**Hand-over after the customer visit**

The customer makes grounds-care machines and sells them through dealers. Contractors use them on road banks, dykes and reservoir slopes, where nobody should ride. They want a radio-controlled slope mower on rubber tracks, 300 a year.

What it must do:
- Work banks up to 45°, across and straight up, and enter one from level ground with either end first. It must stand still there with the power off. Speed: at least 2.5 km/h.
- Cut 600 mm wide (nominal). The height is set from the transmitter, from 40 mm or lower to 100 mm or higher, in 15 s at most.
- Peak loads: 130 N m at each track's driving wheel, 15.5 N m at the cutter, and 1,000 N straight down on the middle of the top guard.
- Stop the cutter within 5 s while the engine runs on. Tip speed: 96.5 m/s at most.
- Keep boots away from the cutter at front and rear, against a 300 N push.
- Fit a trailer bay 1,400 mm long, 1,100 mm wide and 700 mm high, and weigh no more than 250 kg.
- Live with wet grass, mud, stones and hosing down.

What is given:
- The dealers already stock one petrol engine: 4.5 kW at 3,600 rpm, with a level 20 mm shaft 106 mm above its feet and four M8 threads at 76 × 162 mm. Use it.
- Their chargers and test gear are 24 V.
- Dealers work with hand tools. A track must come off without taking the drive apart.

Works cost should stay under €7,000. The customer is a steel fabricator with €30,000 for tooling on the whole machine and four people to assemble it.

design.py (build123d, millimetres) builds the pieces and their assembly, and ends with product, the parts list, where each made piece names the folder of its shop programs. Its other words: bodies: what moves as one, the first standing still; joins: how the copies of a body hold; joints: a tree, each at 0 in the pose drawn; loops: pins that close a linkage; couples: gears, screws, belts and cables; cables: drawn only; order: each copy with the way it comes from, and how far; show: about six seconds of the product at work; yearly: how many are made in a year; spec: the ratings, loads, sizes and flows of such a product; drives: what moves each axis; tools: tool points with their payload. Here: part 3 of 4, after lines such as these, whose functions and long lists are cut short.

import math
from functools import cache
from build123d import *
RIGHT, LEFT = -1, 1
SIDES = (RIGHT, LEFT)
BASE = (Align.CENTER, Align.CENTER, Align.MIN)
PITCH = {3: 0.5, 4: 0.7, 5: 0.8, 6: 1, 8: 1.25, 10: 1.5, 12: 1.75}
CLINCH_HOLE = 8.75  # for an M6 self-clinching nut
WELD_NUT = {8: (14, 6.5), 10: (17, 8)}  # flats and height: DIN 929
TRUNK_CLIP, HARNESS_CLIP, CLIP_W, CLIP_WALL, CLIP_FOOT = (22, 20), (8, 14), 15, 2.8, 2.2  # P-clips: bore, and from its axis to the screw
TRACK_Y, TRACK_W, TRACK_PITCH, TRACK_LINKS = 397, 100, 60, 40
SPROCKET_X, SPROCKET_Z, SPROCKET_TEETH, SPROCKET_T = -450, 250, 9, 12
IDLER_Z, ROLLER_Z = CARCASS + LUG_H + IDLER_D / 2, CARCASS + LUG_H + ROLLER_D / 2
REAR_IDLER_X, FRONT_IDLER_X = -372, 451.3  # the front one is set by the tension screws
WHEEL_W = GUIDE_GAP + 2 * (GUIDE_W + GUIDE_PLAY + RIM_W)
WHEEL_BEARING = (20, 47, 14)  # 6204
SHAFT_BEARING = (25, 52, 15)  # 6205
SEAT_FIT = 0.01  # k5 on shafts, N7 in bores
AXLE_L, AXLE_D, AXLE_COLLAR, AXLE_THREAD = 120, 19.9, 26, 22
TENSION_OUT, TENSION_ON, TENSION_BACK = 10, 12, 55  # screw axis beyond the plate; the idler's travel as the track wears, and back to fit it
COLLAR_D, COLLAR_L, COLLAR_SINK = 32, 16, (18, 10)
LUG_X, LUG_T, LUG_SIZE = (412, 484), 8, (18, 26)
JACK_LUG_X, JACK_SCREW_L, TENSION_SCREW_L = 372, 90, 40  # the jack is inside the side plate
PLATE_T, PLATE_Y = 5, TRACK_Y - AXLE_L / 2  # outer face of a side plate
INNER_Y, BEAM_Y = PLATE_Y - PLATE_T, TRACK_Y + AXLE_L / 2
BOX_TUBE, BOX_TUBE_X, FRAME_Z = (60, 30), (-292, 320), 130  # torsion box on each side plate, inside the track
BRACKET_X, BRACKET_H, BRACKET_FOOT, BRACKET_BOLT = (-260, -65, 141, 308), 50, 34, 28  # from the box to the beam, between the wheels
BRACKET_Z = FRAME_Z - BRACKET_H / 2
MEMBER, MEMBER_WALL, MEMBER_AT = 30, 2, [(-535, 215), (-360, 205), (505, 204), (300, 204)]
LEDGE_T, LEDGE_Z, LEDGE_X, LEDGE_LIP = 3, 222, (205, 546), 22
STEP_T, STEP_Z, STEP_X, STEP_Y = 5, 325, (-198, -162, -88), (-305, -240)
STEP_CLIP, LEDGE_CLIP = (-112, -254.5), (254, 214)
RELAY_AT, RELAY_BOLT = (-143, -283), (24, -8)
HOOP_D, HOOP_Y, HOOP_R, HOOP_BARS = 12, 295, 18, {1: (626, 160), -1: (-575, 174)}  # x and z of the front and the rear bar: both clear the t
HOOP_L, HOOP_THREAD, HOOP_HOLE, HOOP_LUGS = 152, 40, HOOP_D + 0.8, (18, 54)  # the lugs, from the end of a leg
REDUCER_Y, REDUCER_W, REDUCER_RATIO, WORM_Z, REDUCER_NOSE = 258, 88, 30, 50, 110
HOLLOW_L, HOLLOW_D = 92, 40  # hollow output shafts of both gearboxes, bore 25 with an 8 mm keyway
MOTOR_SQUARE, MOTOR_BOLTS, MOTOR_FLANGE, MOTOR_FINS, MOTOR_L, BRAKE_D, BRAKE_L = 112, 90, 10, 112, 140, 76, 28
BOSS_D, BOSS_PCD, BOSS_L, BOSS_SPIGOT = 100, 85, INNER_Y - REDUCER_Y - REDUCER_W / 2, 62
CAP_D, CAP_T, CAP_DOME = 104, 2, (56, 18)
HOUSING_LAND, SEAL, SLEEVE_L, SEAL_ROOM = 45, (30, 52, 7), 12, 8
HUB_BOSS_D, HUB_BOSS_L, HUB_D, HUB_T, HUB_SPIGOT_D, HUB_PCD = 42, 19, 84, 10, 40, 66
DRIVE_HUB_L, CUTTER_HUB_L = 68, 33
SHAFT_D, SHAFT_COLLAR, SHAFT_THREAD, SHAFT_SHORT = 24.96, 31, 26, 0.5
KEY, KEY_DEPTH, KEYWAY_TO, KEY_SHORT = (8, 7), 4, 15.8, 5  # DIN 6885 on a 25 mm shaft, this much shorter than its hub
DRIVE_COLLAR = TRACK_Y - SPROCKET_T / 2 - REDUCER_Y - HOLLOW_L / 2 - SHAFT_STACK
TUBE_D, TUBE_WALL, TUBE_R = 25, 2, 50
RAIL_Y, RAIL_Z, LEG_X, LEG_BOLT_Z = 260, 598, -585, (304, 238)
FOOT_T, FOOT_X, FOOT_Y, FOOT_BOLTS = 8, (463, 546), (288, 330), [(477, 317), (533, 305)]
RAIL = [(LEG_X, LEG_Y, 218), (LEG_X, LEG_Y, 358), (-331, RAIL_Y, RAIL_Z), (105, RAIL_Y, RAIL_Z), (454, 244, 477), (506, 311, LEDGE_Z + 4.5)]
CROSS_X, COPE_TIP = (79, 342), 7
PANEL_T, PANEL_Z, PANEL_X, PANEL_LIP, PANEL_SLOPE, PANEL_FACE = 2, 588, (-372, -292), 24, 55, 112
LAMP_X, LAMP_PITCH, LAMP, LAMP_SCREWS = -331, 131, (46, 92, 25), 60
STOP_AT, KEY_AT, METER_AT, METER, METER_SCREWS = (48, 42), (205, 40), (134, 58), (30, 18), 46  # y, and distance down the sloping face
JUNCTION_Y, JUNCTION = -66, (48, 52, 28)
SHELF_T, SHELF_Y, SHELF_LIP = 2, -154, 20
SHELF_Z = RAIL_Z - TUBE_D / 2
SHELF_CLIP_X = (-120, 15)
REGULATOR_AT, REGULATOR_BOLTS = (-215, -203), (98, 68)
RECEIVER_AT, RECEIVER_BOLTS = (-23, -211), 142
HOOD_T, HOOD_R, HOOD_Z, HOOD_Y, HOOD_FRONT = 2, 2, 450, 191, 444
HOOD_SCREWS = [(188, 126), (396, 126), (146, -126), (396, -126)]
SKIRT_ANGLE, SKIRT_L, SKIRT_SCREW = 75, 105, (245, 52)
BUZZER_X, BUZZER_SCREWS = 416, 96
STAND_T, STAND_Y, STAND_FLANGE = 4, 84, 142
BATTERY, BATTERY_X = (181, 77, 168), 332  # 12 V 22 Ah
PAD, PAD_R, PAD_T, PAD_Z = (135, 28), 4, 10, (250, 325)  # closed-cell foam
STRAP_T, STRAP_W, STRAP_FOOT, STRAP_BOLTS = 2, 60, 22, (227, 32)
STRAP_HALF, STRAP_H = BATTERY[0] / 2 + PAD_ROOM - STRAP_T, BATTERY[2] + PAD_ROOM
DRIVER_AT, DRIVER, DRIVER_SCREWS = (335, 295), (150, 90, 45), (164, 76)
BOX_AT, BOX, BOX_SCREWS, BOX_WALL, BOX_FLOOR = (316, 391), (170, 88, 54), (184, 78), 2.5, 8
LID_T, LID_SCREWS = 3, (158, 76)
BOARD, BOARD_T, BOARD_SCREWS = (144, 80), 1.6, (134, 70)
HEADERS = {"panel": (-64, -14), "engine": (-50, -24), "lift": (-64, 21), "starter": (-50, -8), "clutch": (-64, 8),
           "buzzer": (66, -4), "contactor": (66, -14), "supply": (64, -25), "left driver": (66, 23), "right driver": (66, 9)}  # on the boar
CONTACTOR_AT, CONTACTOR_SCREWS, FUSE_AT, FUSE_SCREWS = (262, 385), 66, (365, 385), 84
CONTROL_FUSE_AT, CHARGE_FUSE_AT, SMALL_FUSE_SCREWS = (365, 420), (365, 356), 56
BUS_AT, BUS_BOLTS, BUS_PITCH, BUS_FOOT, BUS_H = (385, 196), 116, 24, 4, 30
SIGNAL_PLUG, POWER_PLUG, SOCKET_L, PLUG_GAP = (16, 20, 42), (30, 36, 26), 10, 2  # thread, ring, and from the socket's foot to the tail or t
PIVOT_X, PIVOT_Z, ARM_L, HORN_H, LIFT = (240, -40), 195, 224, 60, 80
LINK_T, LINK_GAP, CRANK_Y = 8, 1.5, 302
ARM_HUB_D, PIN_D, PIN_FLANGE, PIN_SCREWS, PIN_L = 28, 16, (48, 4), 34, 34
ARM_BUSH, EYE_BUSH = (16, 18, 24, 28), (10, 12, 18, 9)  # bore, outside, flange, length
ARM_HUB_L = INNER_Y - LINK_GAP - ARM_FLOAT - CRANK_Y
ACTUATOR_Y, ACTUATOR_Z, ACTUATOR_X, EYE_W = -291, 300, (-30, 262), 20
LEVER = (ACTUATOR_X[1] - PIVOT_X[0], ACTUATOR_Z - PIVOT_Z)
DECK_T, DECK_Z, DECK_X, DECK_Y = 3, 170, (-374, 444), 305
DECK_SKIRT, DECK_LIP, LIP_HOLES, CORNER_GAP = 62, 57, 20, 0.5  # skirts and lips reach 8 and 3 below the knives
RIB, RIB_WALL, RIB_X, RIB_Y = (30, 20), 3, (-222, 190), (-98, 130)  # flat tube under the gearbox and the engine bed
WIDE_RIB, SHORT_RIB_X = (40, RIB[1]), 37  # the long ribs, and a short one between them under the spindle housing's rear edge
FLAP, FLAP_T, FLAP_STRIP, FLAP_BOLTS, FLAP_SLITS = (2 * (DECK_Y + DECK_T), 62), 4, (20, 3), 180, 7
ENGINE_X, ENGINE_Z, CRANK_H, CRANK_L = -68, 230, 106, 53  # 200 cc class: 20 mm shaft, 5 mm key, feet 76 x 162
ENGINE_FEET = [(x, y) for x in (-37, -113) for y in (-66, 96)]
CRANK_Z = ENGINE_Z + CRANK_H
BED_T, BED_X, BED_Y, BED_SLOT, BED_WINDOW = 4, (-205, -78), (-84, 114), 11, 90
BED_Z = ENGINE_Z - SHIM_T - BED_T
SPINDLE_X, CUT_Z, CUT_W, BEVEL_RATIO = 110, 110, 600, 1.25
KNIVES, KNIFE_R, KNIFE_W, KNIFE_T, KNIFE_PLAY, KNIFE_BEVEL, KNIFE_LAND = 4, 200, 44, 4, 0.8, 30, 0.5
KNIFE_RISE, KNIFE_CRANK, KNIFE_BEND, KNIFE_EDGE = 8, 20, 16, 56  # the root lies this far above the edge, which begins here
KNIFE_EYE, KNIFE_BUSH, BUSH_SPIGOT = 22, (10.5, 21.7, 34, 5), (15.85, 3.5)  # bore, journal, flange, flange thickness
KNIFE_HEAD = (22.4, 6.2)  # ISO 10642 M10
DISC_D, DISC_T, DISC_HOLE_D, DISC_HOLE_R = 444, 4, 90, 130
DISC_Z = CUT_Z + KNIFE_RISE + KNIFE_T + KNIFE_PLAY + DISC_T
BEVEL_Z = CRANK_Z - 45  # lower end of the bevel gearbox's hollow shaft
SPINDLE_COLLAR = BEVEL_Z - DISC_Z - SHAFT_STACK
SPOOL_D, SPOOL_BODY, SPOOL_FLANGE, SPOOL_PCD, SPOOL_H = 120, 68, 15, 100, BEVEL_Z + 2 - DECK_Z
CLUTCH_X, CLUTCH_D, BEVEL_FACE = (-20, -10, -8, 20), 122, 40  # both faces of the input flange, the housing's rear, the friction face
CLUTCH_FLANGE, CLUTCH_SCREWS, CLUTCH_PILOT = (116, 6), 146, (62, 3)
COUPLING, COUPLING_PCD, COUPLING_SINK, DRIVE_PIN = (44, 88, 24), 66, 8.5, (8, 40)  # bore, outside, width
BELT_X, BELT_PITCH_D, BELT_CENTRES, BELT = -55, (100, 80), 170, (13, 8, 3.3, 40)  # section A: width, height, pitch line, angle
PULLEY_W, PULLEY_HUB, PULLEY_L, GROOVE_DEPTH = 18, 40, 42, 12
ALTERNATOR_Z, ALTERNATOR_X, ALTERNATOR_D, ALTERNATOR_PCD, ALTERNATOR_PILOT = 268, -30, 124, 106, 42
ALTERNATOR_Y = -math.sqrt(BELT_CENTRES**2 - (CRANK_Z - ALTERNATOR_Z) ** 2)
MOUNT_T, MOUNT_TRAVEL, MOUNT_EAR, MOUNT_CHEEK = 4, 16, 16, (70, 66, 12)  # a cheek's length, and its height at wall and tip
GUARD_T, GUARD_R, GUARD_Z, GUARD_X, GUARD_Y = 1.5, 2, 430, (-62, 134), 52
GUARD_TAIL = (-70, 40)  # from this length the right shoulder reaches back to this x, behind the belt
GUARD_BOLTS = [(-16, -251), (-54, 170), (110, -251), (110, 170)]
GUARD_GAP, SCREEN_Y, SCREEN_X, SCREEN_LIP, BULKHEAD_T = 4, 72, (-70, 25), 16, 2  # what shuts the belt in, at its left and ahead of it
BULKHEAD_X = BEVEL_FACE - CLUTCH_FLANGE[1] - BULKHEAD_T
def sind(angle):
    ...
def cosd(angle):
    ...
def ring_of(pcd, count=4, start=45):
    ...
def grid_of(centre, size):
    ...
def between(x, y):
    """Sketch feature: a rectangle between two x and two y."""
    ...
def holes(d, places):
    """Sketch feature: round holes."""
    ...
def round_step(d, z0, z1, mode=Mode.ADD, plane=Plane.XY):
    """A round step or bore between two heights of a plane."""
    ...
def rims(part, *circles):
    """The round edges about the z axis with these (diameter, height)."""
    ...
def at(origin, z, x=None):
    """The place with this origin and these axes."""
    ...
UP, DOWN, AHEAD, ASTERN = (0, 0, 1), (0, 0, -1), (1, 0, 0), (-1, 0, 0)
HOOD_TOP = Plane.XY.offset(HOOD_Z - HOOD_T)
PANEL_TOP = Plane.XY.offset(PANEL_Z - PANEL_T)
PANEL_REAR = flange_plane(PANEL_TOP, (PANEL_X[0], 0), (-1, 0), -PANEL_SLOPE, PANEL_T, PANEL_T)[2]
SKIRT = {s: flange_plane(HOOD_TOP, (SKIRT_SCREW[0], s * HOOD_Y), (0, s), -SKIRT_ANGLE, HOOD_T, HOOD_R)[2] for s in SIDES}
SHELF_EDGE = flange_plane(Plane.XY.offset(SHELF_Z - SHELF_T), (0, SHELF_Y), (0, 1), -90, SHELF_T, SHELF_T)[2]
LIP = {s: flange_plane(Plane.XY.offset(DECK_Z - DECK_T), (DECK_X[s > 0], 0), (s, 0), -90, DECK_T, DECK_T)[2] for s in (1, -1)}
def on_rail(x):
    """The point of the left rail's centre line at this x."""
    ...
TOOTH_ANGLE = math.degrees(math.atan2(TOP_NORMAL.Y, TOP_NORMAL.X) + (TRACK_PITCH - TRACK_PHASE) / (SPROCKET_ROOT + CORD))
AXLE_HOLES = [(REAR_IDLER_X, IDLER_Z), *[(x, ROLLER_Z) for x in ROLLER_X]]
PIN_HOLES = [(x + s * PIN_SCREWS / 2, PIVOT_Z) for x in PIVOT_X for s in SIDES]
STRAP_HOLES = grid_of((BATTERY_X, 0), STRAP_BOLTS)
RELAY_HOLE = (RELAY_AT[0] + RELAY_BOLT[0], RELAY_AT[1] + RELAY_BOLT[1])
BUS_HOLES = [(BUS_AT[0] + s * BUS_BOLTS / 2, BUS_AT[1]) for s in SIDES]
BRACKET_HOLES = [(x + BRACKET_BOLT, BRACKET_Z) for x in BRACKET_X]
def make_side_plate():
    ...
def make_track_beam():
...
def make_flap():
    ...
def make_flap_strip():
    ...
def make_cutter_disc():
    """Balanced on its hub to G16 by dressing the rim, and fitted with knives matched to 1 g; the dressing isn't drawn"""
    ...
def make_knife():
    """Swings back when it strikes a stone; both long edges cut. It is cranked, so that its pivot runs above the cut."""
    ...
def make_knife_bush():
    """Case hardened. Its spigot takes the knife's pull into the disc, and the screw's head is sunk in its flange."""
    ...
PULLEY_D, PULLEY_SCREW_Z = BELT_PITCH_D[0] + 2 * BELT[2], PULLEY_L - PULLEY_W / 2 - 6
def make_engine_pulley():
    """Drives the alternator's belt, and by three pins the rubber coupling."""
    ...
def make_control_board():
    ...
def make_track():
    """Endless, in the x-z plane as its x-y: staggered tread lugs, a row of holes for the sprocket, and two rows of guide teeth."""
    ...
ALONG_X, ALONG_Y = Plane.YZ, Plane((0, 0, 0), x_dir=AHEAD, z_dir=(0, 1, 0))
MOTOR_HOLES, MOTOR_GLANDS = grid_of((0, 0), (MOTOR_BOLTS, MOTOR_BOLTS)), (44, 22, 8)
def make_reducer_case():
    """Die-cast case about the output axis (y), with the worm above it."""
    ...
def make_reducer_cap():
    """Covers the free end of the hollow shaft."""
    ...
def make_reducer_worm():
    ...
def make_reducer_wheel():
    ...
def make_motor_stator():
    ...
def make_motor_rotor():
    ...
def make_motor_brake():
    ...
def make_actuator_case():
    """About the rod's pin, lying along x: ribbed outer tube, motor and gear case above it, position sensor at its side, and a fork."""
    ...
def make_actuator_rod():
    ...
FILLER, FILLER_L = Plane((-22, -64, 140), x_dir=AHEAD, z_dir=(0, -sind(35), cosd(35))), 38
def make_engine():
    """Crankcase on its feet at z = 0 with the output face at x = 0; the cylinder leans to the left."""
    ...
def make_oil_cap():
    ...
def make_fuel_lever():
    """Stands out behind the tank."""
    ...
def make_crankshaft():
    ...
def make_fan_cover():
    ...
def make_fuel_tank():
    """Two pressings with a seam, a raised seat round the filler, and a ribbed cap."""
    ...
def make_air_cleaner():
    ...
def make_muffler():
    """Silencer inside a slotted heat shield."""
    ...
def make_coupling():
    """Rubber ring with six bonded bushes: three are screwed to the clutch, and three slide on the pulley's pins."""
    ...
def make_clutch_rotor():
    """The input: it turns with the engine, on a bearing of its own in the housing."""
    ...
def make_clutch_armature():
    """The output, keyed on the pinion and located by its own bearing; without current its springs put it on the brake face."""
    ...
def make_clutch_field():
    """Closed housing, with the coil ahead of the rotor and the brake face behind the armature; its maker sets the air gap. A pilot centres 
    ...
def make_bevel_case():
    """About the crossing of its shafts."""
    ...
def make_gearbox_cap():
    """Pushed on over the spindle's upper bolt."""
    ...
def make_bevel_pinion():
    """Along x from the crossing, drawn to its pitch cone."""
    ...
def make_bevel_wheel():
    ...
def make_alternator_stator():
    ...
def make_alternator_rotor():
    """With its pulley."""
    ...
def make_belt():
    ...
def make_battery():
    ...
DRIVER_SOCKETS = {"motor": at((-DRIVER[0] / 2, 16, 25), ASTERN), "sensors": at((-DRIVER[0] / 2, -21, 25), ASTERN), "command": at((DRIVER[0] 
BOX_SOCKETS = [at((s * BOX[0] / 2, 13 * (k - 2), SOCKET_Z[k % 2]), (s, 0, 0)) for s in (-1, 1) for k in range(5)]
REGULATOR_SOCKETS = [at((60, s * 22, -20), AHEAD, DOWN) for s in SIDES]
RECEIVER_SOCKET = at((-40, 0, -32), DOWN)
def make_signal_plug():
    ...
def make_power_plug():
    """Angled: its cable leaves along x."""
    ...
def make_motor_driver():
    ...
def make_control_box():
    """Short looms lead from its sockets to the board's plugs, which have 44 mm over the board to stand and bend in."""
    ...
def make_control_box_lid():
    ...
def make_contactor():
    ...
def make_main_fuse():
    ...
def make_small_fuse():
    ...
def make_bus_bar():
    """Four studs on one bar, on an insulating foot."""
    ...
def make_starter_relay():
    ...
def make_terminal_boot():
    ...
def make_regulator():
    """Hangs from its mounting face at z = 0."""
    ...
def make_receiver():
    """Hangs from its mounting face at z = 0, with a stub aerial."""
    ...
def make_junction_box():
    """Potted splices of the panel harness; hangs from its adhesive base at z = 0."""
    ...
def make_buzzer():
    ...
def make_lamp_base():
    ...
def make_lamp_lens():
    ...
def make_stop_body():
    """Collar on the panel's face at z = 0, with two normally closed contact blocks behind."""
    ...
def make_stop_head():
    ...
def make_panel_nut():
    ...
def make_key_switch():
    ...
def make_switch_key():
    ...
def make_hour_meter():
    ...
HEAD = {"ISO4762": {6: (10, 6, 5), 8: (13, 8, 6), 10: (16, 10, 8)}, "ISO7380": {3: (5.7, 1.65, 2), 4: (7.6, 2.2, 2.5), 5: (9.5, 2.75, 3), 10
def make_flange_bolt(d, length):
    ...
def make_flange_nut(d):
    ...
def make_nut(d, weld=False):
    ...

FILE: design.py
def make_clip(bore, reach):
    """Band and rubber lining as one; the screw stands at the origin, and the cables run along y at x = -reach."""
    outside = bore + 2 * CLIP_WALL
    ring = ALONG_Y.shift_origin((-reach, 0, outside / 2))
    with BuildPart() as clip:
        with BuildSketch():
            Circle(CLIP_W / 2)
            between((-reach - 1, 0), (-CLIP_W / 2, CLIP_W / 2))
            holes(6.4, [(0, 0)])
        extrude(amount=CLIP_FOOT)
        round_step(outside - 0.2, -CLIP_W / 2 - 1.2, CLIP_W / 2 + 1.2, plane=ring)
        round_step(bore, -CLIP_W, CLIP_W, Mode.SUBTRACT, ring)
    return clip.part


@cache
def make_socket_screw(standard, d, length):
    across, height, socket = HEAD[standard][d]
    with BuildPart() as screw:
        round_step(across, 0, height)
        if standard == "ISO7380":
            chamfer(rims(screw, (across, height)), 0.62 * height)
        round_step(d, -length, 0)
        chamfer(rims(screw, (d, -length)), 0.1 * d)
        with BuildSketch(Plane.XY.offset(height)):
            RegularPolygon(socket / 2, 6, major_radius=False)
        extrude(amount=-0.55 * height, mode=Mode.SUBTRACT)
    return screw.part


def make_knife_bolt(length):
    with BuildPart() as screw:
        with Locations((0, 0, -KNIFE_HEAD[1])):
            Cone(5, KNIFE_HEAD[0] / 2, KNIFE_HEAD[1], align=BASE)
        round_step(10, -length, -KNIFE_HEAD[1])
        chamfer(rims(screw, (10, -length)), 1)
        with BuildSketch():
            RegularPolygon(3, 6, major_radius=False)
        extrude(amount=-4.4, mode=Mode.SUBTRACT)
    return screw.part


def make_tension_screw(length):
    with BuildPart() as screw:
        with BuildSketch():
            RegularPolygon(6.5, 6, major_radius=False)
        extrude(amount=5.3)
        round_step(8, -length, 0)
        chamfer(rims(screw, (8, -length)), 0.6)
    return screw.part


def make_drive_pin():
    with BuildPart() as pin:
        round_step(DRIVE_PIN[0] + SEAT_FIT, 0, DRIVE_PIN[1])
        chamfer(pin.edges().filter_by(GeomType.CIRCLE), 1)
    return pin.part


def make_set_screw():
    with BuildPart() as screw:
        round_step(6, -8, 0)
        chamfer(rims(screw, (6, -8)), 0.6)
        with BuildSketch():
            RegularPolygon(1.5, 6, major_radius=False)
        extrude(amount=-3.5, mode=Mode.SUBTRACT)
    return screw.part


def make_shoulder_screw(length):
    """ISO 7379, shoulder 10, thread M8."""
    with BuildPart() as screw:
        round_step(16, length, length + 7)
        round_step(10, 0, length)
        round_step(8, -13, 0)
        chamfer(rims(screw, (16, length + 7), (8, -13)), 0.6)
        with BuildSketch(Plane.XY.offset(length + 7)):
            RegularPolygon(2.5, 6, major_radius=False)
        extrude(amount=-4.2, mode=Mode.SUBTRACT)
    return screw.part


def make_clinch_nut():
    with BuildPart() as nut:
        round_step(11, 0, 4)
        round_step(CLINCH_HOLE, -0.9, 0)
        round_step(6, -0.9, 4, Mode.SUBTRACT)
    return nut.part


def make_ring(bore, outside, width):
    with BuildPart() as ring:
        round_step(outside, 0, width)
        round_step(bore, 0, width, Mode.SUBTRACT)
    return ring.part


def make_inner_ring(bore, outside, width):
    with BuildPart() as ring:
        add(make_ring(bore, bore + 0.32 * (outside - bore), width))
        chamfer(rims(ring, (bore, 0), (bore, width)), 0.4)
    return ring.part


def make_outer_ring(bore, outside, width):
    """With the balls, and a rubber seal on each side (2RS)."""
    with BuildPart() as ring:
        add(make_ring(bore + 0.32 * (outside - bore) + 0.1, outside, width))
        chamfer(rims(ring, (outside, 0), (outside, width)), 0.4)
    return ring.part


def make_bush(bore, outside, flange, length):
    """The flange, 1 thick, seats on z = 0."""
    with BuildPart() as bush:
        round_step(flange, 0, 1)
        round_step(outside, 1 - length, 0)
        round_step(bore + 0.04, 1 - length, 1, Mode.SUBTRACT)
        chamfer(rims(bush, (outside, 1 - length)), 0.4)
    return bush.part


def make_key(width, height, length):
    with BuildPart() as key:
        with BuildSketch():
            SlotOverall(length, width)
        extrude(amount=height)
    return key.part


# ---- Where the copies go; right side first ----

def upright(x, inner, z, side, t):
    """A plate drawn in x and z, whose inner face lies `inner` from the middle plane."""
    return at((x, inner + t if side == LEFT else -inner, z), (0, -1, 0))


def outward(x, y, z, side, turn=0):
    return at((x, side * y, z), (0, side, 0), (cosd(turn), 0, sind(turn)))


OVER = Rot(180, 0, 0)
WHEEL_AT = AXLE_HOLES + [(FRONT_IDLER_X, IDLER_Z)]  # rear idler, three rollers, front idler
WHEELS = [outward(x, TRACK_Y, z, s, -90) for s in SIDES for x, z in WHEEL_AT]
AXLE_ENDS = [place * turn * Pos(0, 0, AXLE_L / 2 + PLATE_T) for turn in (OVER, Location()) for k, place in enumerate(WHEELS) if k % 5 < 4]
COLLARS = [place * turn * Pos(0, 0, AXLE_L / 2 + PLATE_T) for turn in (OVER, Location()) for place in WHEELS[4::5]]
JACKS = [at((JACK_LUG_X, s * (INNER_Y - TENSION_OUT), IDLER_Z), ASTERN, UP) for s in SIDES]
TENSIONERS = [at((x, s * (BEAM_Y + PLATE_T + TENSION_OUT), IDLER_Z), way, UP) for s in SIDES for x, way in ((LUG_X[0], ASTERN), (LUG_X[1] + LUG_T, AHEAD))]
SHAFTS = [(outward(SPROCKET_X, REDUCER_Y - HOLLOW_L / 2, SPROCKET_Z, s, TOOTH_ANGLE), DRIVE_COLLAR, DRIVE_HUB_L) for s in SIDES]
SHAFTS += [(at((SPINDLE_X, 0, BEVEL_Z + HOLLOW_L), DOWN), SPINDLE_COLLAR, CUTTER_HUB_L)]
SLEEVES = [place * Pos(0, 0, HOLLOW_L + collar + 2 * SHAFT_BEARING[2]) for place, collar, _ in SHAFTS]
HUBS = [place * Pos(0, 0, SLEEVE_L) for place in SLEEVES]
SHAFT_ENDS = [end for place, collar, hub in SHAFTS for end in (place * OVER, place * Pos(0, 0, shaft_length(collar, hub)))]
SHAFT_BEARINGS = [place * Pos(0, 0, HOLLOW_L + k * (collar + SHAFT_BEARING[2])) for place, collar, _ in SHAFTS for k in (0, 1)]
WHEEL_BEARINGS = [place * turn * Pos(0, 0, WHEEL_W / 2 - WHEEL_BEARING[2]) for place in WHEELS for turn in (OVER, Location())]
MOTORS = [at((SPROCKET_X + REDUCER_NOSE, s * REDUCER_Y, SPROCKET_Z + WORM_Z), AHEAD, (0, -s, 0)) for s in SIDES]
PIVOTS = [(x, s) for x in PIVOT_X for s in SIDES]
TIE_Y, DECK_LUG_Y = CRANK_Y + LINK_T + LINK_GAP, CRANK_Y - LINK_GAP - LINK_T
ACTUATOR, ENGINE = Pos(ACTUATOR_X[0], ACTUATOR_Y, ACTUATOR_Z), Pos(ENGINE_X, 0, ENGINE_Z)
CRANK_LINE, ALTERNATOR = at((0, 0, CRANK_Z), AHEAD, UP), at((ALTERNATOR_X, ALTERNATOR_Y, ALTERNATOR_Z), AHEAD)
KNIFE_PLACES = [Pos(SPINDLE_X, 0, CUT_Z) * Rot(0, 0, 360 * k / KNIVES) * Pos(KNIFE_R, 0, 0) for k in range(KNIVES)]
FLAPS = [LIP[s].location * Pos(0, LIP_HOLES, 0) for s in (1, -1)]
CONTROL_BOX = outward(BOX_AT[0], STAND_Y + STAND_T, BOX_AT[1], LEFT)
ON_PANEL = {name: PANEL_REAR.location * Pos(*spot, PANEL_T) for name, spot in (("stop", STOP_AT), ("key", KEY_AT), ("meter", METER_AT))}
HOOD_FIXINGS = [HOOD_TOP.location * Pos(x, y) for x, y in HOOD_SCREWS] + [SKIRT[s].location * Pos(0, SKIRT_SCREW[1]) for s in SIDES]
LAMPS = [Pos(LAMP_X, y, PANEL_Z) for y in LAMP_Y]
TRUNK_CLIPS = [at((*STEP_CLIP, STEP_Z), UP, (0, -1, 0)), Pos(*LEDGE_CLIP, LEDGE_Z)]
HARNESS_CLIPS = [SHELF_EDGE.location * Pos(x, SHELF_LIP / 2, SHELF_T) * Rot(0, 0, -90) for x in SHELF_CLIP_X]
CAPS = [at((SPROCKET_X, s * (REDUCER_Y - REDUCER_W / 2), SPROCKET_Z), (0, -s, 0)) for s in SIDES]
HOOPS = [at((x - s * HOOP_L, 0, z), UP, (s, 0, 0)) for s, (x, z) in HOOP_BARS.items()]
HOOP_SEATS = [((place * Pos(along, 0)).position, s, k) for along in HOOP_LUGS for place, s in zip(HOOPS, HOOP_BARS) for k in SIDES]
LINK_SEATS = [outward(x - ARM_L, DECK_LUG_Y + LINK_T, PIVOT_Z, s) for x, s in PIVOTS] + [outward(x, CRANK_Y + LINK_T, PIVOT_Z + HORN_H, s) for x, s in PIVOTS]
KEY_SEAT = Plane((0, 0, 0), x_dir=UP, z_dir=AHEAD).location
KEYS = [place * Pos(SHAFT_BEARING[0] / 2 - KEY_DEPTH, 0, z) * KEY_SEAT for place, collar, hub in SHAFTS for z in key_places(collar, hub)]
KNIFE_PIVOTS = [place * Pos(0, 0, KNIFE_RISE) for place in KNIFE_PLACES]
STRAP = Pos(BATTERY_X, 0, LEDGE_Z + STRAP_H)
PAD_Y = [s * (STRAP_W - PAD[1]) / 2 for s in SIDES]
DRIVERS = [outward(DRIVER_AT[0], STAND_Y + STAND_T, DRIVER_AT[1], s) for s in SIDES]
REGULATOR, RECEIVER = Pos(*REGULATOR_AT, SHELF_Z - SHELF_T), Pos(*RECEIVER_AT, SHELF_Z - SHELF_T)
BOX_PLUGS = {name: CONTROL_BOX * place for name, place in zip(HEADERS, BOX_SOCKETS)}
SENSOR_PLUGS, COMMAND_PLUGS = [[place * DRIVER_SOCKETS[name] for place in DRIVERS] for name in ("sensors", "command")]
MOTOR_PLUGS = [at((place * DRIVER_SOCKETS["motor"]).position, ASTERN, (0, s * cosd(tilt), sind(tilt))) for place, s, tilt in zip(DRIVERS, SIDES, (10, -30))]
REGULATOR_PLUGS, RECEIVER_PLUG = [REGULATOR * place for place in REGULATOR_SOCKETS], RECEIVER * RECEIVER_SOCKET


def on_collar(seat, length):
    """A tension screw through the lug at this seat, with its tip on the collar."""
    return seat * Pos(0, 0, length + COLLAR_D / 2 - abs(seat.position.X - FRONT_IDLER_X))


PLACES = {
    "Side plate": [upright(0, INNER_Y, 0, s, PLATE_T) for s in SIDES],
    "Cross member": [outward(x, 0, z, LEFT) for x, z in MEMBER_AT],
    "Ledge": [Pos(0, 0, LEDGE_Z - LEDGE_T)],
    "Step": [Pos(0, 0, STEP_Z - STEP_T)],
    "Actuator lug": [upright(ACTUATOR_X[0], -ACTUATOR_Y - LINK_T / 2, ACTUATOR_Z, RIGHT, LINK_T)],
    "Right hood stand": [upright(0, STAND_Y, 0, RIGHT, STAND_T)],
    "Left hood stand": [upright(0, STAND_Y, 0, LEFT, STAND_T)],
    "Track beam": [upright(0, BEAM_Y, 0, s, PLATE_T) for s in SIDES],
    "Tension lug": [at((x, s * y, IDLER_Z), AHEAD, (0, s * way, 0)) for y, way, places in ((INNER_Y, -1, [JACK_LUG_X]), (BEAM_Y + PLATE_T, 1, LUG_X)) for s in SIDES for x in places],
    "Track box": [at((sum(BOX_TUBE_X) / 2, s * (PLATE_Y + BOX_TUBE[0] / 2), FRAME_Z + BOX_TUBE[1] / 2), AHEAD) for s in SIDES],
    "Beam bracket": [at((x, s * PLATE_Y, BRACKET_Z), AHEAD, (0, s, 0)) for s in SIDES for x in BRACKET_X],
    "Beam nut": [outward(x, BEAM_Y - PLATE_T, z, s) * OVER for s in SIDES for x, z in BRACKET_HOLES],
    "Beam bolt": [outward(x, BEAM_Y + PLATE_T, z, s) for s in SIDES for x, z in BRACKET_HOLES],
    "Clinch nut": [at((x, y, LEDGE_Z - LEDGE_T), DOWN) for x, y in STRAP_HOLES] + [at((*RELAY_HOLE, STEP_Z - STEP_T), DOWN)]
    + [place * Pos(0, 0, -STAND_T) * OVER for place in HOOD_FIXINGS] + [at((x, y, DECK_Z - DECK_T), DOWN) for x, y in GUARD_BOLTS]
    + [place * Pos(0, 0, -t) * OVER for place, t in zip(TRUNK_CLIPS + HARNESS_CLIPS, (STEP_T, LEDGE_T, SHELF_T, SHELF_T))] + [at((x, y, LEDGE_Z - LEDGE_T), DOWN) for x, y in BUS_HOLES],
    "Track": [upright(0, s * TRACK_Y, 0, LEFT, 0) for s in SIDES],
    "Idler": [w for k, w in enumerate(WHEELS) if k % 5 in (0, 4)],
    "Roller": [w for k, w in enumerate(WHEELS) if k % 5 in (1, 2, 3)],
    "Axle": WHEELS,
    "Wheel bearing inner ring": WHEEL_BEARINGS,
    "Wheel bearing outer ring": WHEEL_BEARINGS,
    "Grass shield": [place * Pos(0, 0, WHEEL_BEARING[2]) for place in WHEEL_BEARINGS],
    "Axle washer": AXLE_ENDS,
    "Axle bolt": [place * Pos(0, 0, 2.5) for place in AXLE_ENDS],
    "Tension collar": COLLARS,
    "Collar screw": [place * Pos(0, 0, COLLAR_L - COLLAR_SINK[1]) for place in COLLARS],
    "Jack screw": [on_collar(seat, JACK_SCREW_L) for seat in JACKS],
    "Tension screw": [on_collar(seat, TENSION_SCREW_L) for seat in TENSIONERS],
    "Tension nut": JACKS + TENSIONERS,
    "Reducer case": [Pos(SPROCKET_X, s * REDUCER_Y, SPROCKET_Z) for s in SIDES],
    "Reducer worm": [place * Pos(0, 0, -REDUCER_NOSE) for place in MOTORS],
    "Reducer wheel": [place for place, *_ in SHAFTS[:2]],
    "Reducer cap": CAPS,
    "Cap bolt": [place * Pos(x, y, CAP_T) for place in CAPS for x, y in ring_of(BOSS_PCD, 2)],
    "Motor stator": MOTORS,
    "Motor rotor": MOTORS,
    "Motor brake": [place * Pos(0, 0, MOTOR_L) for place in MOTORS],
    "Motor screw": [place * Pos(x, y, MOTOR_FLANGE) for place in MOTORS for x, y in MOTOR_HOLES],
    "Drive boss": [outward(SPROCKET_X, INNER_Y - BOSS_L, SPROCKET_Z, s) for s in SIDES],
    "Boss bolt": [outward(SPROCKET_X + x, PLATE_Y, SPROCKET_Z + z, s) for s in SIDES for x, z in ring_of(BOSS_PCD)],
    "Sprocket shaft": [place for place, *_ in SHAFTS[:2]],
    "Shaft bearing inner ring": SHAFT_BEARINGS,
    "Shaft bearing outer ring": SHAFT_BEARINGS,
    "Shaft seal": [place * Pos(0, 0, SEAL_ROOM - SEAL[2]) for place in SLEEVES],
    "Seal sleeve": SLEEVES,
    "Shaft key": KEYS[:4],
    "Spindle key": KEYS[4:],
    "Hub": HUBS[:2],
    "Cutter hub": HUBS[2:],
    "End washer": SHAFT_ENDS,
    "End bolt": [place * Pos(0, 0, 2.5) for place in SHAFT_ENDS],
    "Sprocket": [place * Pos(0, 0, HUB_BOSS_L + HUB_T) for place in HUBS[:2]],
    "Sprocket bolt": [place * Pos(x, y, HUB_BOSS_L + HUB_T + SPROCKET_T) for place in HUBS[:2] for x, y in ring_of(HUB_PCD)],
    "Lift crank": [upright(x, CRANK_Y, PIVOT_Z, s, LINK_T) for x, s in PIVOTS],
    "Crank hub": [outward(x, CRANK_Y, PIVOT_Z, s) for x, s in PIVOTS],
    "Crank bush": [outward(x, CRANK_Y + ARM_HUB_L, PIVOT_Z, s) for x, s in PIVOTS],
    "Pivot pin": [outward(x, PLATE_Y, PIVOT_Z, s) for x, s in PIVOTS],
    "Pivot screw": [outward(x, PLATE_Y + PIN_FLANGE[1], z, s) for s in SIDES for x, z in PIN_HOLES],
    "Torque tube": [outward(PIVOT_X[0], 0, PIVOT_Z, LEFT)],
    "Lift lever": [upright(PIVOT_X[0], -ACTUATOR_Y - LINK_T / 2, PIVOT_Z, RIGHT, LINK_T) * Rot(0, 0, math.degrees(math.atan2(LEVER[1], LEVER[0])))],
    "Tie bar": [upright(sum(PIVOT_X) / 2, TIE_Y, PIVOT_Z + HORN_H, s, LINK_T) for s in SIDES],
    "Eye bush": [outward(x - ARM_L, CRANK_Y, PIVOT_Z, s) * OVER for x, s in PIVOTS] + [outward(x, TIE_Y, PIVOT_Z + HORN_H, s) * OVER for x, s in PIVOTS],
    "Link screw": LINK_SEATS,
    "Link nut": [place * Pos(0, 0, -LINK_T) * OVER for place in LINK_SEATS],
    "Actuator rod": [ACTUATOR],
    "Actuator case": [ACTUATOR],
    "Actuator pin": [at((x, ACTUATOR_Y - EYE_W / 2, ACTUATOR_Z), (0, 1, 0)) for x in ACTUATOR_X],

    "Actuator nut": [at((x, ACTUATOR_Y - EYE_W / 2, ACTUATOR_Z), (0, -1, 0)) for x in ACTUATOR_X],
    "Deck": [Pos(0, 0, DECK_Z - DECK_T)],
    "Deck lug": [upright(x - ARM_L, DECK_LUG_Y, PIVOT_Z, s, LINK_T) for x, s in PIVOTS],
    "Cross rib": [outward(x, 0, DECK_Z - DECK_T - RIB[1] / 2, LEFT) for x in RIB_X],
    "Long rib": [at((sum(RIB_X) / 2, y, DECK_Z - DECK_T - RIB[1] / 2), AHEAD) for y in RIB_Y],
    "Short rib": [outward(SHORT_RIB_X, sum(RIB_Y) / 2, DECK_Z - DECK_T - RIB[1] / 2, LEFT)],
    "Engine bed": [Pos(0, 0, BED_Z)],
    "Engine shim": [Pos(ENGINE_X + (ENGINE_FEET[0][0] + ENGINE_FEET[2][0]) / 2, y, BED_Z + BED_T) * Rot(0, 0, 180 * (y > 0)) for _, y in ENGINE_FEET[:2]],
    "Hoop lug": [at((p.X - k * LUG_T / 2, k * HOOP_Y, p.Z), (k, 0, 0), (0, k, 0)) for p, _, k in HOOP_SEATS],
    "Hoop": HOOPS,
    "Toe bar": HOOPS,
    "Hoop nut": [at((p.X + way * s * LUG_T / 2, k * HOOP_Y, p.Z), (way * s, 0, 0)) for way in (1, -1) for p, s, k in HOOP_SEATS[:4]],
    "Flap": [place * Pos(0, 0, DECK_T) for place in FLAPS],
    "Flap strip": [place * Pos(0, 0, DECK_T + FLAP_T) for place in FLAPS],
    "Flap bolt": [place * Pos(x, y, DECK_T + FLAP_T + FLAP_STRIP[1]) for place in FLAPS for x, y in FLAP_HOLES],
    "Flap nut": [place * Pos(x, y) * OVER for place in FLAPS for x, y in FLAP_HOLES],
    "Spindle housing": [at((SPINDLE_X, 0, DECK_Z + SPOOL_H), DOWN)],
    "Spindle": [SHAFTS[2][0]],
    "Housing bolt": [at((x, y, DECK_Z - DECK_T), DOWN) for x, y in SPOOL_HOLES],
    "Bevel case": [Pos(SPINDLE_X, 0, CRANK_Z)],
    "Bevel pinion": [CRANK_LINE * Pos(0, 0, SPINDLE_X)],
    "Bevel wheel": [SHAFTS[2][0]],
    "Gearbox bolt": [Pos(x, y, DECK_Z + SPOOL_H + 10) for x, y in SPOOL_HOLES],
    "Clutch field": [CRANK_LINE],
    "Clutch rotor": [CRANK_LINE],
    "Clutch armature": [CRANK_LINE],
    "Clutch screw": [CRANK_LINE * Pos(x, y, BULKHEAD_X) * OVER for x, y in ring_of(CLUTCH_SCREWS)],
    "Gearbox cap": [Pos(SPINDLE_X, 0, BEVEL_Z + HOLLOW_L - 2)],
    "Coupling": [CRANK_LINE * Pos(0, 0, CLUTCH_X[0])],
    "Coupling screw": [CRANK_LINE * Pos(x, y, CLUTCH_X[0] - COUPLING[2] + COUPLING_SINK) * OVER for x, y in ring_of(COUPLING_PCD, 3, 0)],
    "Drive pin": [CRANK_LINE * Pos(x, y, BELT_X + PULLEY_L - PULLEY_W / 2 - DRIVE_PIN[1]) for x, y in ring_of(COUPLING_PCD, 3, 60)],
    "Cutter disc": [Pos(SPINDLE_X, 0, DISC_Z - DISC_T)],
    "Disc bolt": [HUBS[2] * Pos(x, y, HUB_BOSS_L + HUB_T + DISC_T) for x, y in ring_of(HUB_PCD)],
    "Knife": KNIFE_PLACES,
    "Knife bush": KNIFE_PIVOTS,
    "Knife bolt": [place * Pos(0, 0, -KNIFE_BUSH[3]) * OVER for place in KNIFE_PIVOTS],
    "Knife nut": [place * Pos(0, 0, DISC_Z - CUT_Z) for place in KNIFE_PLACES],
    "Engine": [ENGINE],
    "Fan cover": [ENGINE],
    "Fuel tank": [ENGINE],
    "Air cleaner": [ENGINE],
    "Muffler": [ENGINE],
    "Oil cap": [ENGINE * FILLER.location * Pos(0, 0, FILLER_L)],
    "Fuel lever": [ENGINE],
    "Crankshaft": [CRANK_LINE * Pos(0, 0, ENGINE_X)],
    "Crank key": [CRANK_LINE * Pos(7.5, 0, ENGINE_X + CRANK_L - 23.5) * KEY_SEAT],
    "Engine pulley": [CRANK_LINE * Pos(0, 0, BELT_X)],
    "Set screw": [Pos(BELT_X + PULLEY_SCREW_Z, 0, CRANK_Z + 20.5)],
    "Engine bolt": [at((x, y, BED_Z), DOWN) for x, y in ENGINE_HOLES],
    "Alternator mount": [at((ALTERNATOR_X - MOUNT_T, ALTERNATOR_Y, DECK_Z), AHEAD)],
    "Alternator stator": [ALTERNATOR],
    "Alternator rotor": [ALTERNATOR],
    "Alternator bolt": [ALTERNATOR * Pos(x, y, -MOUNT_T) * OVER for x, y in MOUNT_HOLES],
    "Belt": [at((BELT_X, 0, 0), AHEAD)],
    "Drive guard": [Pos(0, 0, GUARD_Z - GUARD_T)],
    "Guard end": [at((GUARD_TAIL[0] - GUARD_T, 0, 0), AHEAD)],
    "Guard screen": [upright(0, SCREEN_Y, 0, LEFT, GUARD_T)],
    "Guard bulkhead": [at((BULKHEAD_X, 0, 0), AHEAD)],
    "Guard bolt": [Pos(x, y, DECK_Z + GUARD_T) for x, y in GUARD_BOLTS],
    "Battery pad": [outward(BATTERY_X, STAND_Y, z, s) * OVER for s in SIDES for z in PAD_Z] + [STRAP * Pos(0, y) * OVER for y in PAD_Y]
    + [at((BATTERY_X + s * (STRAP_HALF + STRAP_T), y, LEDGE_Z + BATTERY[2] / 2), (-s, 0, 0), UP) for s in SIDES for y in PAD_Y],
    "Battery": [Pos(BATTERY_X, s * BATTERY[1] / 2, LEDGE_Z) * Rot(0, 0, 90 - 90 * s) for s in SIDES],
    "Battery strap": [STRAP],
    "Strap bolt": [Pos(x, y, LEDGE_Z + STRAP_T) for x, y in STRAP_HOLES],
    "Motor driver": DRIVERS,
    "Contactor": [outward(CONTACTOR_AT[0], STAND_Y + STAND_T, CONTACTOR_AT[1], RIGHT)],
    "Main fuse": [outward(FUSE_AT[0], STAND_Y + STAND_T, FUSE_AT[1], RIGHT)],
    "Control fuse": [outward(CONTROL_FUSE_AT[0], STAND_Y + STAND_T, CONTROL_FUSE_AT[1], RIGHT)],
    "Charge fuse": [outward(CHARGE_FUSE_AT[0], STAND_Y + STAND_T, CHARGE_FUSE_AT[1], RIGHT)],
    "Bus bar": [Pos(*BUS_AT, LEDGE_Z)],
    "Bus bolt": [Pos(x, y, LEDGE_Z + BUS_FOOT) for x, y in BUS_HOLES],
    "Signal plug": [*BOX_PLUGS.values(), *SENSOR_PLUGS, *COMMAND_PLUGS, RECEIVER_PLUG],
    "Power plug": MOTOR_PLUGS + REGULATOR_PLUGS,
    "Control box": [CONTROL_BOX],
    "Control board": [CONTROL_BOX * Pos(0, 0, BOX_FLOOR)],
    "Board screw": [CONTROL_BOX * Pos(x, y, BOX_FLOOR + BOARD_T) for x, y in grid_of((0, 0), BOARD_SCREWS)],
    "Control box lid": [CONTROL_BOX * Pos(0, 0, BOX[2])],
    "Lid screw": [CONTROL_BOX * Pos(x, y, BOX[2] + LID_T) for x, y in grid_of((0, 0), LID_SCREWS)],
    "Unit screw": [outward(x, STAND_Y + STAND_T + 3, z, s) for s in SIDES for x, z in stand_holes(s)],
    "Starter relay": [Pos(*RELAY_AT, STEP_Z)],
    "Terminal boot": [Pos(*RELAY_AT, STEP_Z + 26)],
    "Relay bolt": [Pos(*RELAY_HOLE, STEP_Z + 2)],
    "Right rail": [Location()],
    "Left rail": [Location()],
    "Middle tube": [at((CROSS_X[0], 0, RAIL_Z), AHEAD)],
    "Front tube": [at((CROSS_X[1], 0, on_rail(CROSS_X[1]).Z), (RAIL[4][0] - RAIL[3][0], 0, RAIL[4][2] - RAIL[3][2]), (0, 1, 0))],
    "Cage foot": [at((0, 0, LEDGE_Z + FOOT_T), DOWN), Pos(0, 0, LEDGE_Z)],
    "Lamp panel": [PANEL_TOP.location],
    "Shelf": [Pos(0, 0, SHELF_Z - SHELF_T)],
    "Foot bolt": [Pos(x, s * y, LEDGE_Z + FOOT_T) for s in SIDES for x, y in FOOT_BOLTS],
    "Foot nut": [at((x, s * y, LEDGE_Z - LEDGE_T), DOWN) for s in SIDES for x, y in FOOT_BOLTS],
    "Leg bolt": [outward(LEG_X, INNER_Y - TUBE_D, z, s) * OVER for s in SIDES for z in LEG_BOLT_Z],
    "Leg nut": [outward(LEG_X, PLATE_Y, z, s) for s in SIDES for z in LEG_BOLT_Z],
    "Leg insert": [at(rail_points(s)[0], DOWN) for s in SIDES],
    "Junction box": [Pos(LAMP_X, JUNCTION_Y, PANEL_Z - PANEL_T)],
    "Red lamp base": LAMPS[:1],
    "Red lens": LAMPS[:1],
    "Yellow lamp base": LAMPS[1:2],
    "Yellow lens": LAMPS[1:2],
    "Green lamp base": LAMPS[2:],
    "Green lens": LAMPS[2:],
    "Lamp screw": [at((x, y, PANEL_Z - PANEL_T), DOWN) for x, y in LAMP_HOLES],
    "Stop button body": [ON_PANEL["stop"]],
    "Stop button head": [ON_PANEL["stop"]],
    "Key switch": [ON_PANEL["key"]],
    "Switch key": [ON_PANEL["key"]],
    "Panel nut": [ON_PANEL[name] * Pos(0, 0, -PANEL_T) * OVER for name in ("stop", "key")],
    "Hour meter": [ON_PANEL["meter"]],
    "Meter screw": [PANEL_REAR.location * Pos(x, y, PANEL_T + 3) for x, y in METER_HOLES],
    "Meter nut": [PANEL_REAR.location * Pos(x, y) * OVER for x, y in METER_HOLES],
    "Regulator": [REGULATOR],
    "Receiver": [RECEIVER],
    "Shelf bolt": [Pos(x, y, SHELF_Z) for x, y in SHELF_HOLES],
    "Trunk clip": TRUNK_CLIPS,
    "Harness clip": HARNESS_CLIPS,
    "Clip screw": [place * Pos(0, 0, CLIP_FOOT) for place in TRUNK_CLIPS + HARNESS_CLIPS],
    "Hood": [HOOD_TOP.location],
    "Hood bolt": [place * Pos(0, 0, HOOD_T) for place in HOOD_FIXINGS],
    "Buzzer": [Pos(BUZZER_X, 0, HOOD_Z - HOOD_T)],
    "Buzzer screw": [Pos(BUZZER_X, s * BUZZER_SCREWS / 2, HOOD_Z) for s in SIDES],
}


def placed(name, shape):
    return [place * shape for place in PLACES[name]]


if __name__ == "__main__":
    assembly = Compound(children=[
        *placed("Side plate", make_side_plate()),  # Side plate
        *placed("Cross member", make_cross_member()),  # Cross member
        *placed("Ledge", make_ledge()),  # Ledge
        *placed("Step", make_step()),  # Step
        *placed("Actuator lug", make_actuator_lug()),  # Actuator lug
        *placed("Right hood stand", make_right_hood_stand()),  # Right hood stand
        *placed("Left hood stand", make_left_hood_stand()),  # Left hood stand
        *placed("Track beam", make_track_beam()),  # Track beam
        *placed("Tension lug", make_tension_lug()),  # Tension lug
        *placed("Track box", make_track_box()),  # Track box
        *placed("Beam bracket", make_beam_bracket()),  # Beam bracket
        *placed("Beam nut", make_nut(10, weld=True)),  # Beam nut
        *placed("Beam bolt", make_socket_screw("ISO7380", 10, 20)),  # Beam bolt
        *placed("Clinch nut", make_clinch_nut()),  # Clinch nut
        *placed("Track", make_track()),  # Track
        *placed("Idler", make_idler()),  # Idler
        *placed("Roller", make_roller()),  # Roller
        *placed("Axle", make_axle()),  # Axle
        *placed("Wheel bearing inner ring", make_inner_ring(*WHEEL_BEARING)),  # Wheel bearing inner ring
        *placed("Wheel bearing outer ring", make_outer_ring(*WHEEL_BEARING)),  # Wheel bearing outer ring
        *placed("Grass shield", make_grass_shield()),  # Grass shield
        *placed("Axle washer", make_ring(10.5, 30, 2.5)),  # Axle washer
        *placed("Axle bolt", make_flange_bolt(10, 20)),  # Axle bolt
        *placed("Tension collar", make_tension_collar()),  # Tension collar
        *placed("Collar screw", make_socket_screw("ISO4762", 10, 25)),  # Collar screw
        *placed("Jack screw", make_tension_screw(JACK_SCREW_L)),  # Jack screw
        *placed("Tension screw", make_tension_screw(TENSION_SCREW_L)),  # Tension screw
        *placed("Tension nut", make_nut(8)),  # Tension nut
        *placed("Reducer case", make_reducer_case()),  # Reducer case
        *placed("Reducer worm", make_reducer_worm()),  # Reducer worm
        *placed("Reducer wheel", make_reducer_wheel()),  # Reducer wheel
        *placed("Reducer cap", make_reducer_cap()),  # Reducer cap
        *placed("Cap bolt", make_flange_bolt(8, 16)),  # Cap bolt
        *placed("Motor stator", make_motor_stator()),  # Motor stator
        *placed("Motor rotor", make_motor_rotor()),  # Motor rotor
        *placed("Motor brake", make_motor_brake()),  # Motor brake
        *placed("Motor screw", make_socket_screw("ISO4762", 6, 20)),  # Motor screw
        *placed("Drive boss", make_drive_boss()),  # Drive boss
        *placed("Boss bolt", make_flange_bolt(8, 50)),  # Boss bolt
        *placed("Sprocket shaft", make_sprocket_shaft()),  # Sprocket shaft
        *placed("Shaft bearing inner ring", make_inner_ring(*SHAFT_BEARING)),  # Shaft bearing inner ring
        *placed("Shaft bearing outer ring", make_outer_ring(*SHAFT_BEARING)),  # Shaft bearing outer ring
        *placed("Shaft seal", make_ring(*SEAL)),  # Shaft seal
        *placed("Seal sleeve", make_seal_sleeve()),  # Seal sleeve
        *placed("Shaft key", make_key(*key_size(DRIVE_HUB_L))),  # Shaft key
        *placed("Spindle key", make_key(*key_size(CUTTER_HUB_L))),  # Spindle key
        *placed("Hub", make_hub()),  # Hub
        *placed("Cutter hub", make_cutter_hub()),  # Cutter hub
        *placed("End washer", make_ring(10.5, 30, 2.5)),  # End washer
        *placed("End bolt", make_flange_bolt(10, 20)),  # End bolt
        *placed("Sprocket", make_sprocket()),  # Sprocket
        *placed("Sprocket bolt", make_flange_bolt(8, 20)),  # Sprocket bolt
        *placed("Lift crank", make_lift_crank()),  # Lift crank
        *placed("Crank hub", make_crank_hub()),  # Crank hub
        *placed("Crank bush", make_bush(*ARM_BUSH)),  # Crank bush
        *placed("Pivot pin", make_pivot_pin()),  # Pivot pin
        *placed("Pivot screw", make_socket_screw("ISO7380", 5, 10)),  # Pivot screw
        *placed("Torque tube", make_torque_tube()),  # Torque tube
        *placed("Lift lever", make_lift_lever()),  # Lift lever
        *placed("Tie bar", make_tie_bar()),  # Tie bar
        *placed("Eye bush", make_bush(*EYE_BUSH)),  # Eye bush
        *placed("Link screw", make_shoulder_screw(10)),  # Link screw
        *placed("Link nut", make_nut(8)),  # Link nut
        *placed("Actuator rod", make_actuator_rod()),  # Actuator rod
        *placed("Actuator case", make_actuator_case()),  # Actuator case
        *placed("Actuator pin", make_shoulder_screw(EYE_W)),  # Actuator pin
        *placed("Actuator nut", make_flange_nut(8)),  # Actuator nut
        *placed("Deck", make_deck()),  # Deck
        *placed("Deck lug", make_deck_lug()),  # Deck lug
        *placed("Cross rib", make_cross_rib()),  # Cross rib
        *placed("Long rib", make_long_rib()),  # Long rib
        *placed("Short rib", make_short_rib()),  # Short rib
        *placed("Engine bed", make_engine_bed()),  # Engine bed
        *placed("Engine shim", make_engine_shim()),  # Engine shim
        *placed("Hoop lug", make_hoop_lug()),  # Hoop lug
        *placed("Hoop", make_hoop()),  # Hoop
        *placed("Toe bar", make_toe_bar()),  # Toe bar
        *placed("Hoop nut", make_nut(12)),  # Hoop nut
        *placed("Flap", make_flap()),  # Flap
        *placed("Flap strip", make_flap_strip()),  # Flap strip
        *placed("Flap bolt", make_flange_bolt(6, 20)),  # Flap bolt
        *placed("Flap nut", make_nut(6)),  # Flap nut
        *placed("Spindle housing", make_spindle_housing()),  # Spindle housing
        *placed("Spindle", make_spindle()),  # Spindle
        *placed("Housing bolt", make_flange_bolt(8, 16)),  # Housing bolt
        *placed("Bevel case", make_bevel_case()),  # Bevel case
        *placed("Bevel pinion", make_bevel_pinion()),  # Bevel pinion
        *placed("Bevel wheel", make_bevel_wheel()),  # Bevel wheel
        *placed("Gearbox bolt", make_flange_bolt(8, 25)),  # Gearbox bolt
        *placed("Clutch field", make_clutch_field()),  # Clutch field
        *placed("Clutch rotor", make_clutch_rotor()),  # Clutch rotor
        *placed("Clutch armature", make_clutch_armature()),  # Clutch armature
        *placed("Clutch screw", make_socket_screw("ISO4762", 6, 16)),  # Clutch screw
        *placed("Gearbox cap", make_gearbox_cap()),  # Gearbox cap
        *placed("Coupling", make_coupling()),  # Coupling
        *placed("Coupling screw", make_socket_screw("ISO4762", 8, 25)),  # Coupling screw
        *placed("Drive pin", make_drive_pin()),  # Drive pin
        *placed("Cutter disc", make_cutter_disc()),  # Cutter disc
        *placed("Disc bolt", make_flange_bolt(8, 16)),  # Disc bolt
        *placed("Knife", make_knife()),  # Knife
        *placed("Knife bush", make_knife_bush()),  # Knife bush
        *placed("Knife bolt", make_knife_bolt(25)),  # Knife bolt
        *placed("Knife nut", make_flange_nut(10)),  # Knife nut
        *placed("Engine", make_engine()),  # Engine
        *placed("Fan cover", make_fan_cover()),  # Fan cover
        *placed("Fuel tank", make_fuel_tank()),  # Fuel tank
        *placed("Air cleaner", make_air_cleaner()),  # Air cleaner
        *placed("Muffler", make_muffler()),  # Muffler
        *placed("Oil cap", make_oil_cap()),  # Oil cap
        *placed("Fuel lever", make_fuel_lever()),  # Fuel lever
        *placed("Crankshaft", make_crankshaft()),  # Crankshaft
        *placed("Crank key", make_key(5, 5, 45)),  # Crank key
        *placed("Engine pulley", make_engine_pulley()),  # Engine pulley
        *placed("Set screw", make_set_screw()),  # Set screw
        *placed("Engine bolt", make_flange_bolt(8, 20)),  # Engine bolt
        *placed("Alternator mount", make_alternator_mount()),  # Alternator mount
        *placed("Alternator stator", make_alternator_stator()),  # Alternator stator
        *placed("Alternator rotor", make_alternator_rotor()),  # Alternator rotor
        *placed("Alternator bolt", make_flange_bolt(8, 16)),  # Alternator bolt
        *placed("Belt", make_belt()),  # Belt
        *placed("Drive guard", make_drive_guard()),  # Drive guard
        *placed("Guard end", make_guard_end()),  # Guard end
        *placed("Guard screen", make_guard_screen()),  # Guard screen
        *placed("Guard bulkhead", make_guard_bulkhead()),  # Guard bulkhead
        *placed("Guard bolt", make_flange_bolt(6, 10)),  # Guard bolt
        *placed("Battery pad", make_battery_pad()),  # Battery pad
        *placed("Battery", make_battery()),  # Battery
        *placed("Battery strap", make_battery_strap()),  # Battery strap
        *placed("Strap bolt", make_flange_bolt(6, 10)),  # Strap bolt
        *placed("Motor driver", make_motor_driver()),  # Motor driver
        *placed("Contactor", make_contactor()),  # Contactor
        *placed("Main fuse", make_main_fuse()),  # Main fuse
        *placed("Control fuse", make_small_fuse()),  # Control fuse
        *placed("Charge fuse", make_small_fuse()),  # Charge fuse
        *placed("Bus bar", make_bus_bar()),  # Bus bar
        *placed("Bus bolt", make_flange_bolt(6, 12)),  # Bus bolt
        *placed("Signal plug", make_signal_plug()),  # Signal plug
        *placed("Power plug", make_power_plug()),  # Power plug
        *placed("Control box", make_control_box()),  # Control box
        *placed("Control board", make_control_board()),  # Control board
        *placed("Board screw", make_socket_screw("ISO7380", 3, 8)),  # Board screw
        *placed("Control box lid", make_control_box_lid()),  # Control box lid
        *placed("Lid screw", make_socket_screw("ISO7380", 4, 12)),  # Lid screw
        *placed("Unit screw", make_socket_screw("ISO7380", 4, 8)),  # Unit screw
        *placed("Starter relay", make_starter_relay()),  # Starter relay
        *placed("Terminal boot", make_terminal_boot()),  # Terminal boot
        *placed("Relay bolt", make_flange_bolt(6, 12)),  # Relay bolt
        *placed("Right rail", make_right_rail()),  # Right rail
        *placed("Left rail", make_left_rail()),  # Left rail
        *placed("Middle tube", make_middle_tube()),  # Middle tube
        *placed("Front tube", make_front_tube()),  # Front tube
        *placed("Cage foot", make_cage_foot()),  # Cage foot
        *placed("Lamp panel", make_lamp_panel()),  # Lamp panel
        *placed("Shelf", make_shelf()),  # Shelf
        *placed("Foot bolt", make_flange_bolt(8, 20)),  # Foot bolt
        *placed("Foot nut", make_nut(8, weld=True)),  # Foot nut
        *placed("Leg bolt", make_flange_bolt(8, 40)),  # Leg bolt
        *placed("Leg nut", make_flange_nut(8)),  # Leg nut
        *placed("Leg insert", make_leg_insert()),  # Leg insert
        *placed("Junction box", make_junction_box()),  # Junction box
        *placed("Red lamp base", make_lamp_base()),  # Red lamp base
        *placed("Red lens", make_lamp_lens()),  # Red lens
        *placed("Yellow lamp base", make_lamp_base()),  # Yellow lamp base
        *placed("Yellow lens", make_lamp_lens()),  # Yellow lens
        *placed("Green lamp base", make_lamp_base()),  # Green lamp base
        *placed("Green lens", make_lamp_lens()),  # Green lens
        *placed("Lamp screw", make_socket_screw("ISO7380", 4, 10)),  # Lamp screw
        *placed("Stop button body", make_stop_body()),  # Stop button body
        *placed("Stop button head", make_stop_head()),  # Stop button head
        *placed("Key switch", make_key_switch()),  # Key switch
        *placed("Switch key", make_switch_key()),  # Switch key
        *placed("Panel nut", make_panel_nut()),  # Panel nut
        *placed("Hour meter", make_hour_meter()),  # Hour meter
        *placed("Meter screw", make_socket_screw("ISO7380", 3, 10)),  # Meter screw
        *placed("Meter nut", make_nut(3)),  # Meter nut
        *placed("Regulator", make_regulator()),  # Regulator
        *placed("Receiver", make_receiver()),  # Receiver
        *placed("Shelf bolt", make_flange_bolt(8, 16)),  # Shelf bolt
        *placed("Trunk clip", make_clip(*TRUNK_CLIP)),  # Trunk clip
        *placed("Harness clip", make_clip(*HARNESS_CLIP)),  # Harness clip
        *placed("Clip screw", make_socket_screw("ISO4762", 6, 12)),  # Clip screw
        *placed("Hood", make_hood()),  # Hood
        *placed("Hood bolt", make_flange_bolt(6, 12)),  # Hood bolt
        *placed("Buzzer", make_buzzer()),  # Buzzer
        *placed("Buzzer screw", make_socket_screw("ISO7380", 4, 10)),  # Buzzer screw
    ])


def copy(name, *numbers):
    """Copies of a piece by number; all of them if none is given."""
    return [f"{name}-{k}" for k in numbers or range(1, len(PLACES[name]) + 1)]


def every(*names):
    return [c for name in names for c in copy(name)]


def thread(d, start, end, male=False, pitch=None):
    return {"male": male, "d": d, "pitch": pitch or PITCH[d], "from": list(start), "to": list(end)}


def tapped(d, places, z0, z1):
    return [thread(d, (x, y, z0), (x, y, z1)) for x, y in places]


def made(name, material, finish, threads=()):
    return {name: {"folder": name.lower().replace(" ", "_"), "material": material, "finish": finish, **({"threads": list(threads)} if threads else {})}}


def bought(name, what, material, finish, grams, threads=(), **more):
    return {name: {"bought": what, "material": material, "finish": finish, "grams": grams, **({"threads": list(threads)} if threads else {}), **more}}


def flange_bolt(name, d, length):
    grams = round(make_flange_bolt(d, length).volume * 0.00785, 1)
    locked = "" if name in ("Leg bolt", "Flap bolt") else ", with thread-locking patch"  # those two have locking nuts
    return bought(name, f"hex flange bolt M{d} x {length}, class 8.8, zinc plated, DIN 6921{locked}", "steel, class 8.8", "zinc steel", grams, [thread(d, (0, 0, 0), (0, 0, -length), True)])


def flange_nut(name, d):
    return bought(name, f"serrated flange nut M{d}, class 8, zinc plated, DIN 6923", "steel, class 8", "zinc steel", round(make_flange_nut(d).volume * 0.00785, 1), [thread(d, (0, 0, 0), (0, 0, d))])


def weld_nut(name, d):
    return bought(name, f"hexagon weld nut M{d}, plain steel, DIN 929", "mild steel", DARK, round(make_nut(d, True).volume * 0.00785, 1), [thread(d, (0, 0, 0), (0, 0, WELD_NUT[d][1]))])


def socket_threads(plug, places):
    return [thread(plug[0], place.position, (place * Pos(0, 0, SOCKET_L)).position, True, 1) for place in places]


def plug_thread(plug):
    return [thread(plug[0], (0, 0, PLUG_GAP), (0, 0, SOCKET_L), False, 1)]


STEEL, SHEET, STRONG, SHAFT, WEAR, ALLOY = "mild steel S235", "steel DC01", "structural steel S355", "steel C45", "wear steel 450 HB", "aluminium 6061-T6"
DARK, RED, ZINC, FLAKE, BLACK = "#2e3440 paint", "#e0283a paint", "zinc steel", "zinc flake steel", "black plastic"
REDUCER = "worm gearbox size 50, 30:1, hollow output 25"
MOTOR = "brushless motor 24 V 1000 W 3000 rpm with Hall sensors and 4 N m spring brake"
PETROL = "petrol engine 212 cc, 4.5 kW, shaft 20 mm, with 24 V starter, 24 V solenoid throttle and choke"
BEVEL = "right-angle bevel gearbox 1.25:1, 6 kW, input 20, hollow output 25"
CLUTCH = "housed electromagnetic clutch-brake 24 V 40 W, 30 N m, with 15 N m spring brake, on its own bearings, input flange, output bore 20"
DYNAMO = "permanent-magnet alternator 28 V 1200 W with A-section pulley, face mounted by M8 on PCD 106"
LINEAR = "electric linear actuator 24 V, 3500 N, holding 6000 N, 5 mm/s, 3 A, stroke 100, IP66, adjustable end switches and potentiometer"
MARKER, LENSES = "LED marker lamp 24 V 2 W, 92 x 46", {"Red": "#c8102e plastic", "Yellow": "#e3cf20 plastic", "Green": "#8fe3b4 plastic"}
STOP = "mushroom stop switch 24 V 10 A for a 22.3 hole, fluted head 40, twist release, two NC contacts"
KEYED = "key switch 22 mm, off-on, 24 V 10 A"
ENCLOSURE = "ABS enclosure 170 x 88 x 57, IP65, with gasket and ten keyed M16 sockets"
BEARINGS = ("Wheel", "sealed ball bearing 6204-2RS, 20 x 47 x 14", 36, 70), ("Shaft", "sealed ball bearing 6205-2RS, 25 x 52 x 15", 46, 82)


def shaft_threads(collar, hub):
    end = shaft_length(collar, hub) - SHAFT_SHORT
    return tapped(10, [(0, 0)], SHAFT_SHORT, SHAFT_SHORT + SHAFT_THREAD) + tapped(10, [(0, 0)], end, end - SHAFT_THREAD)


# Socket screws and the set screw are fitted with thread-locking compound.
PIECES = {}
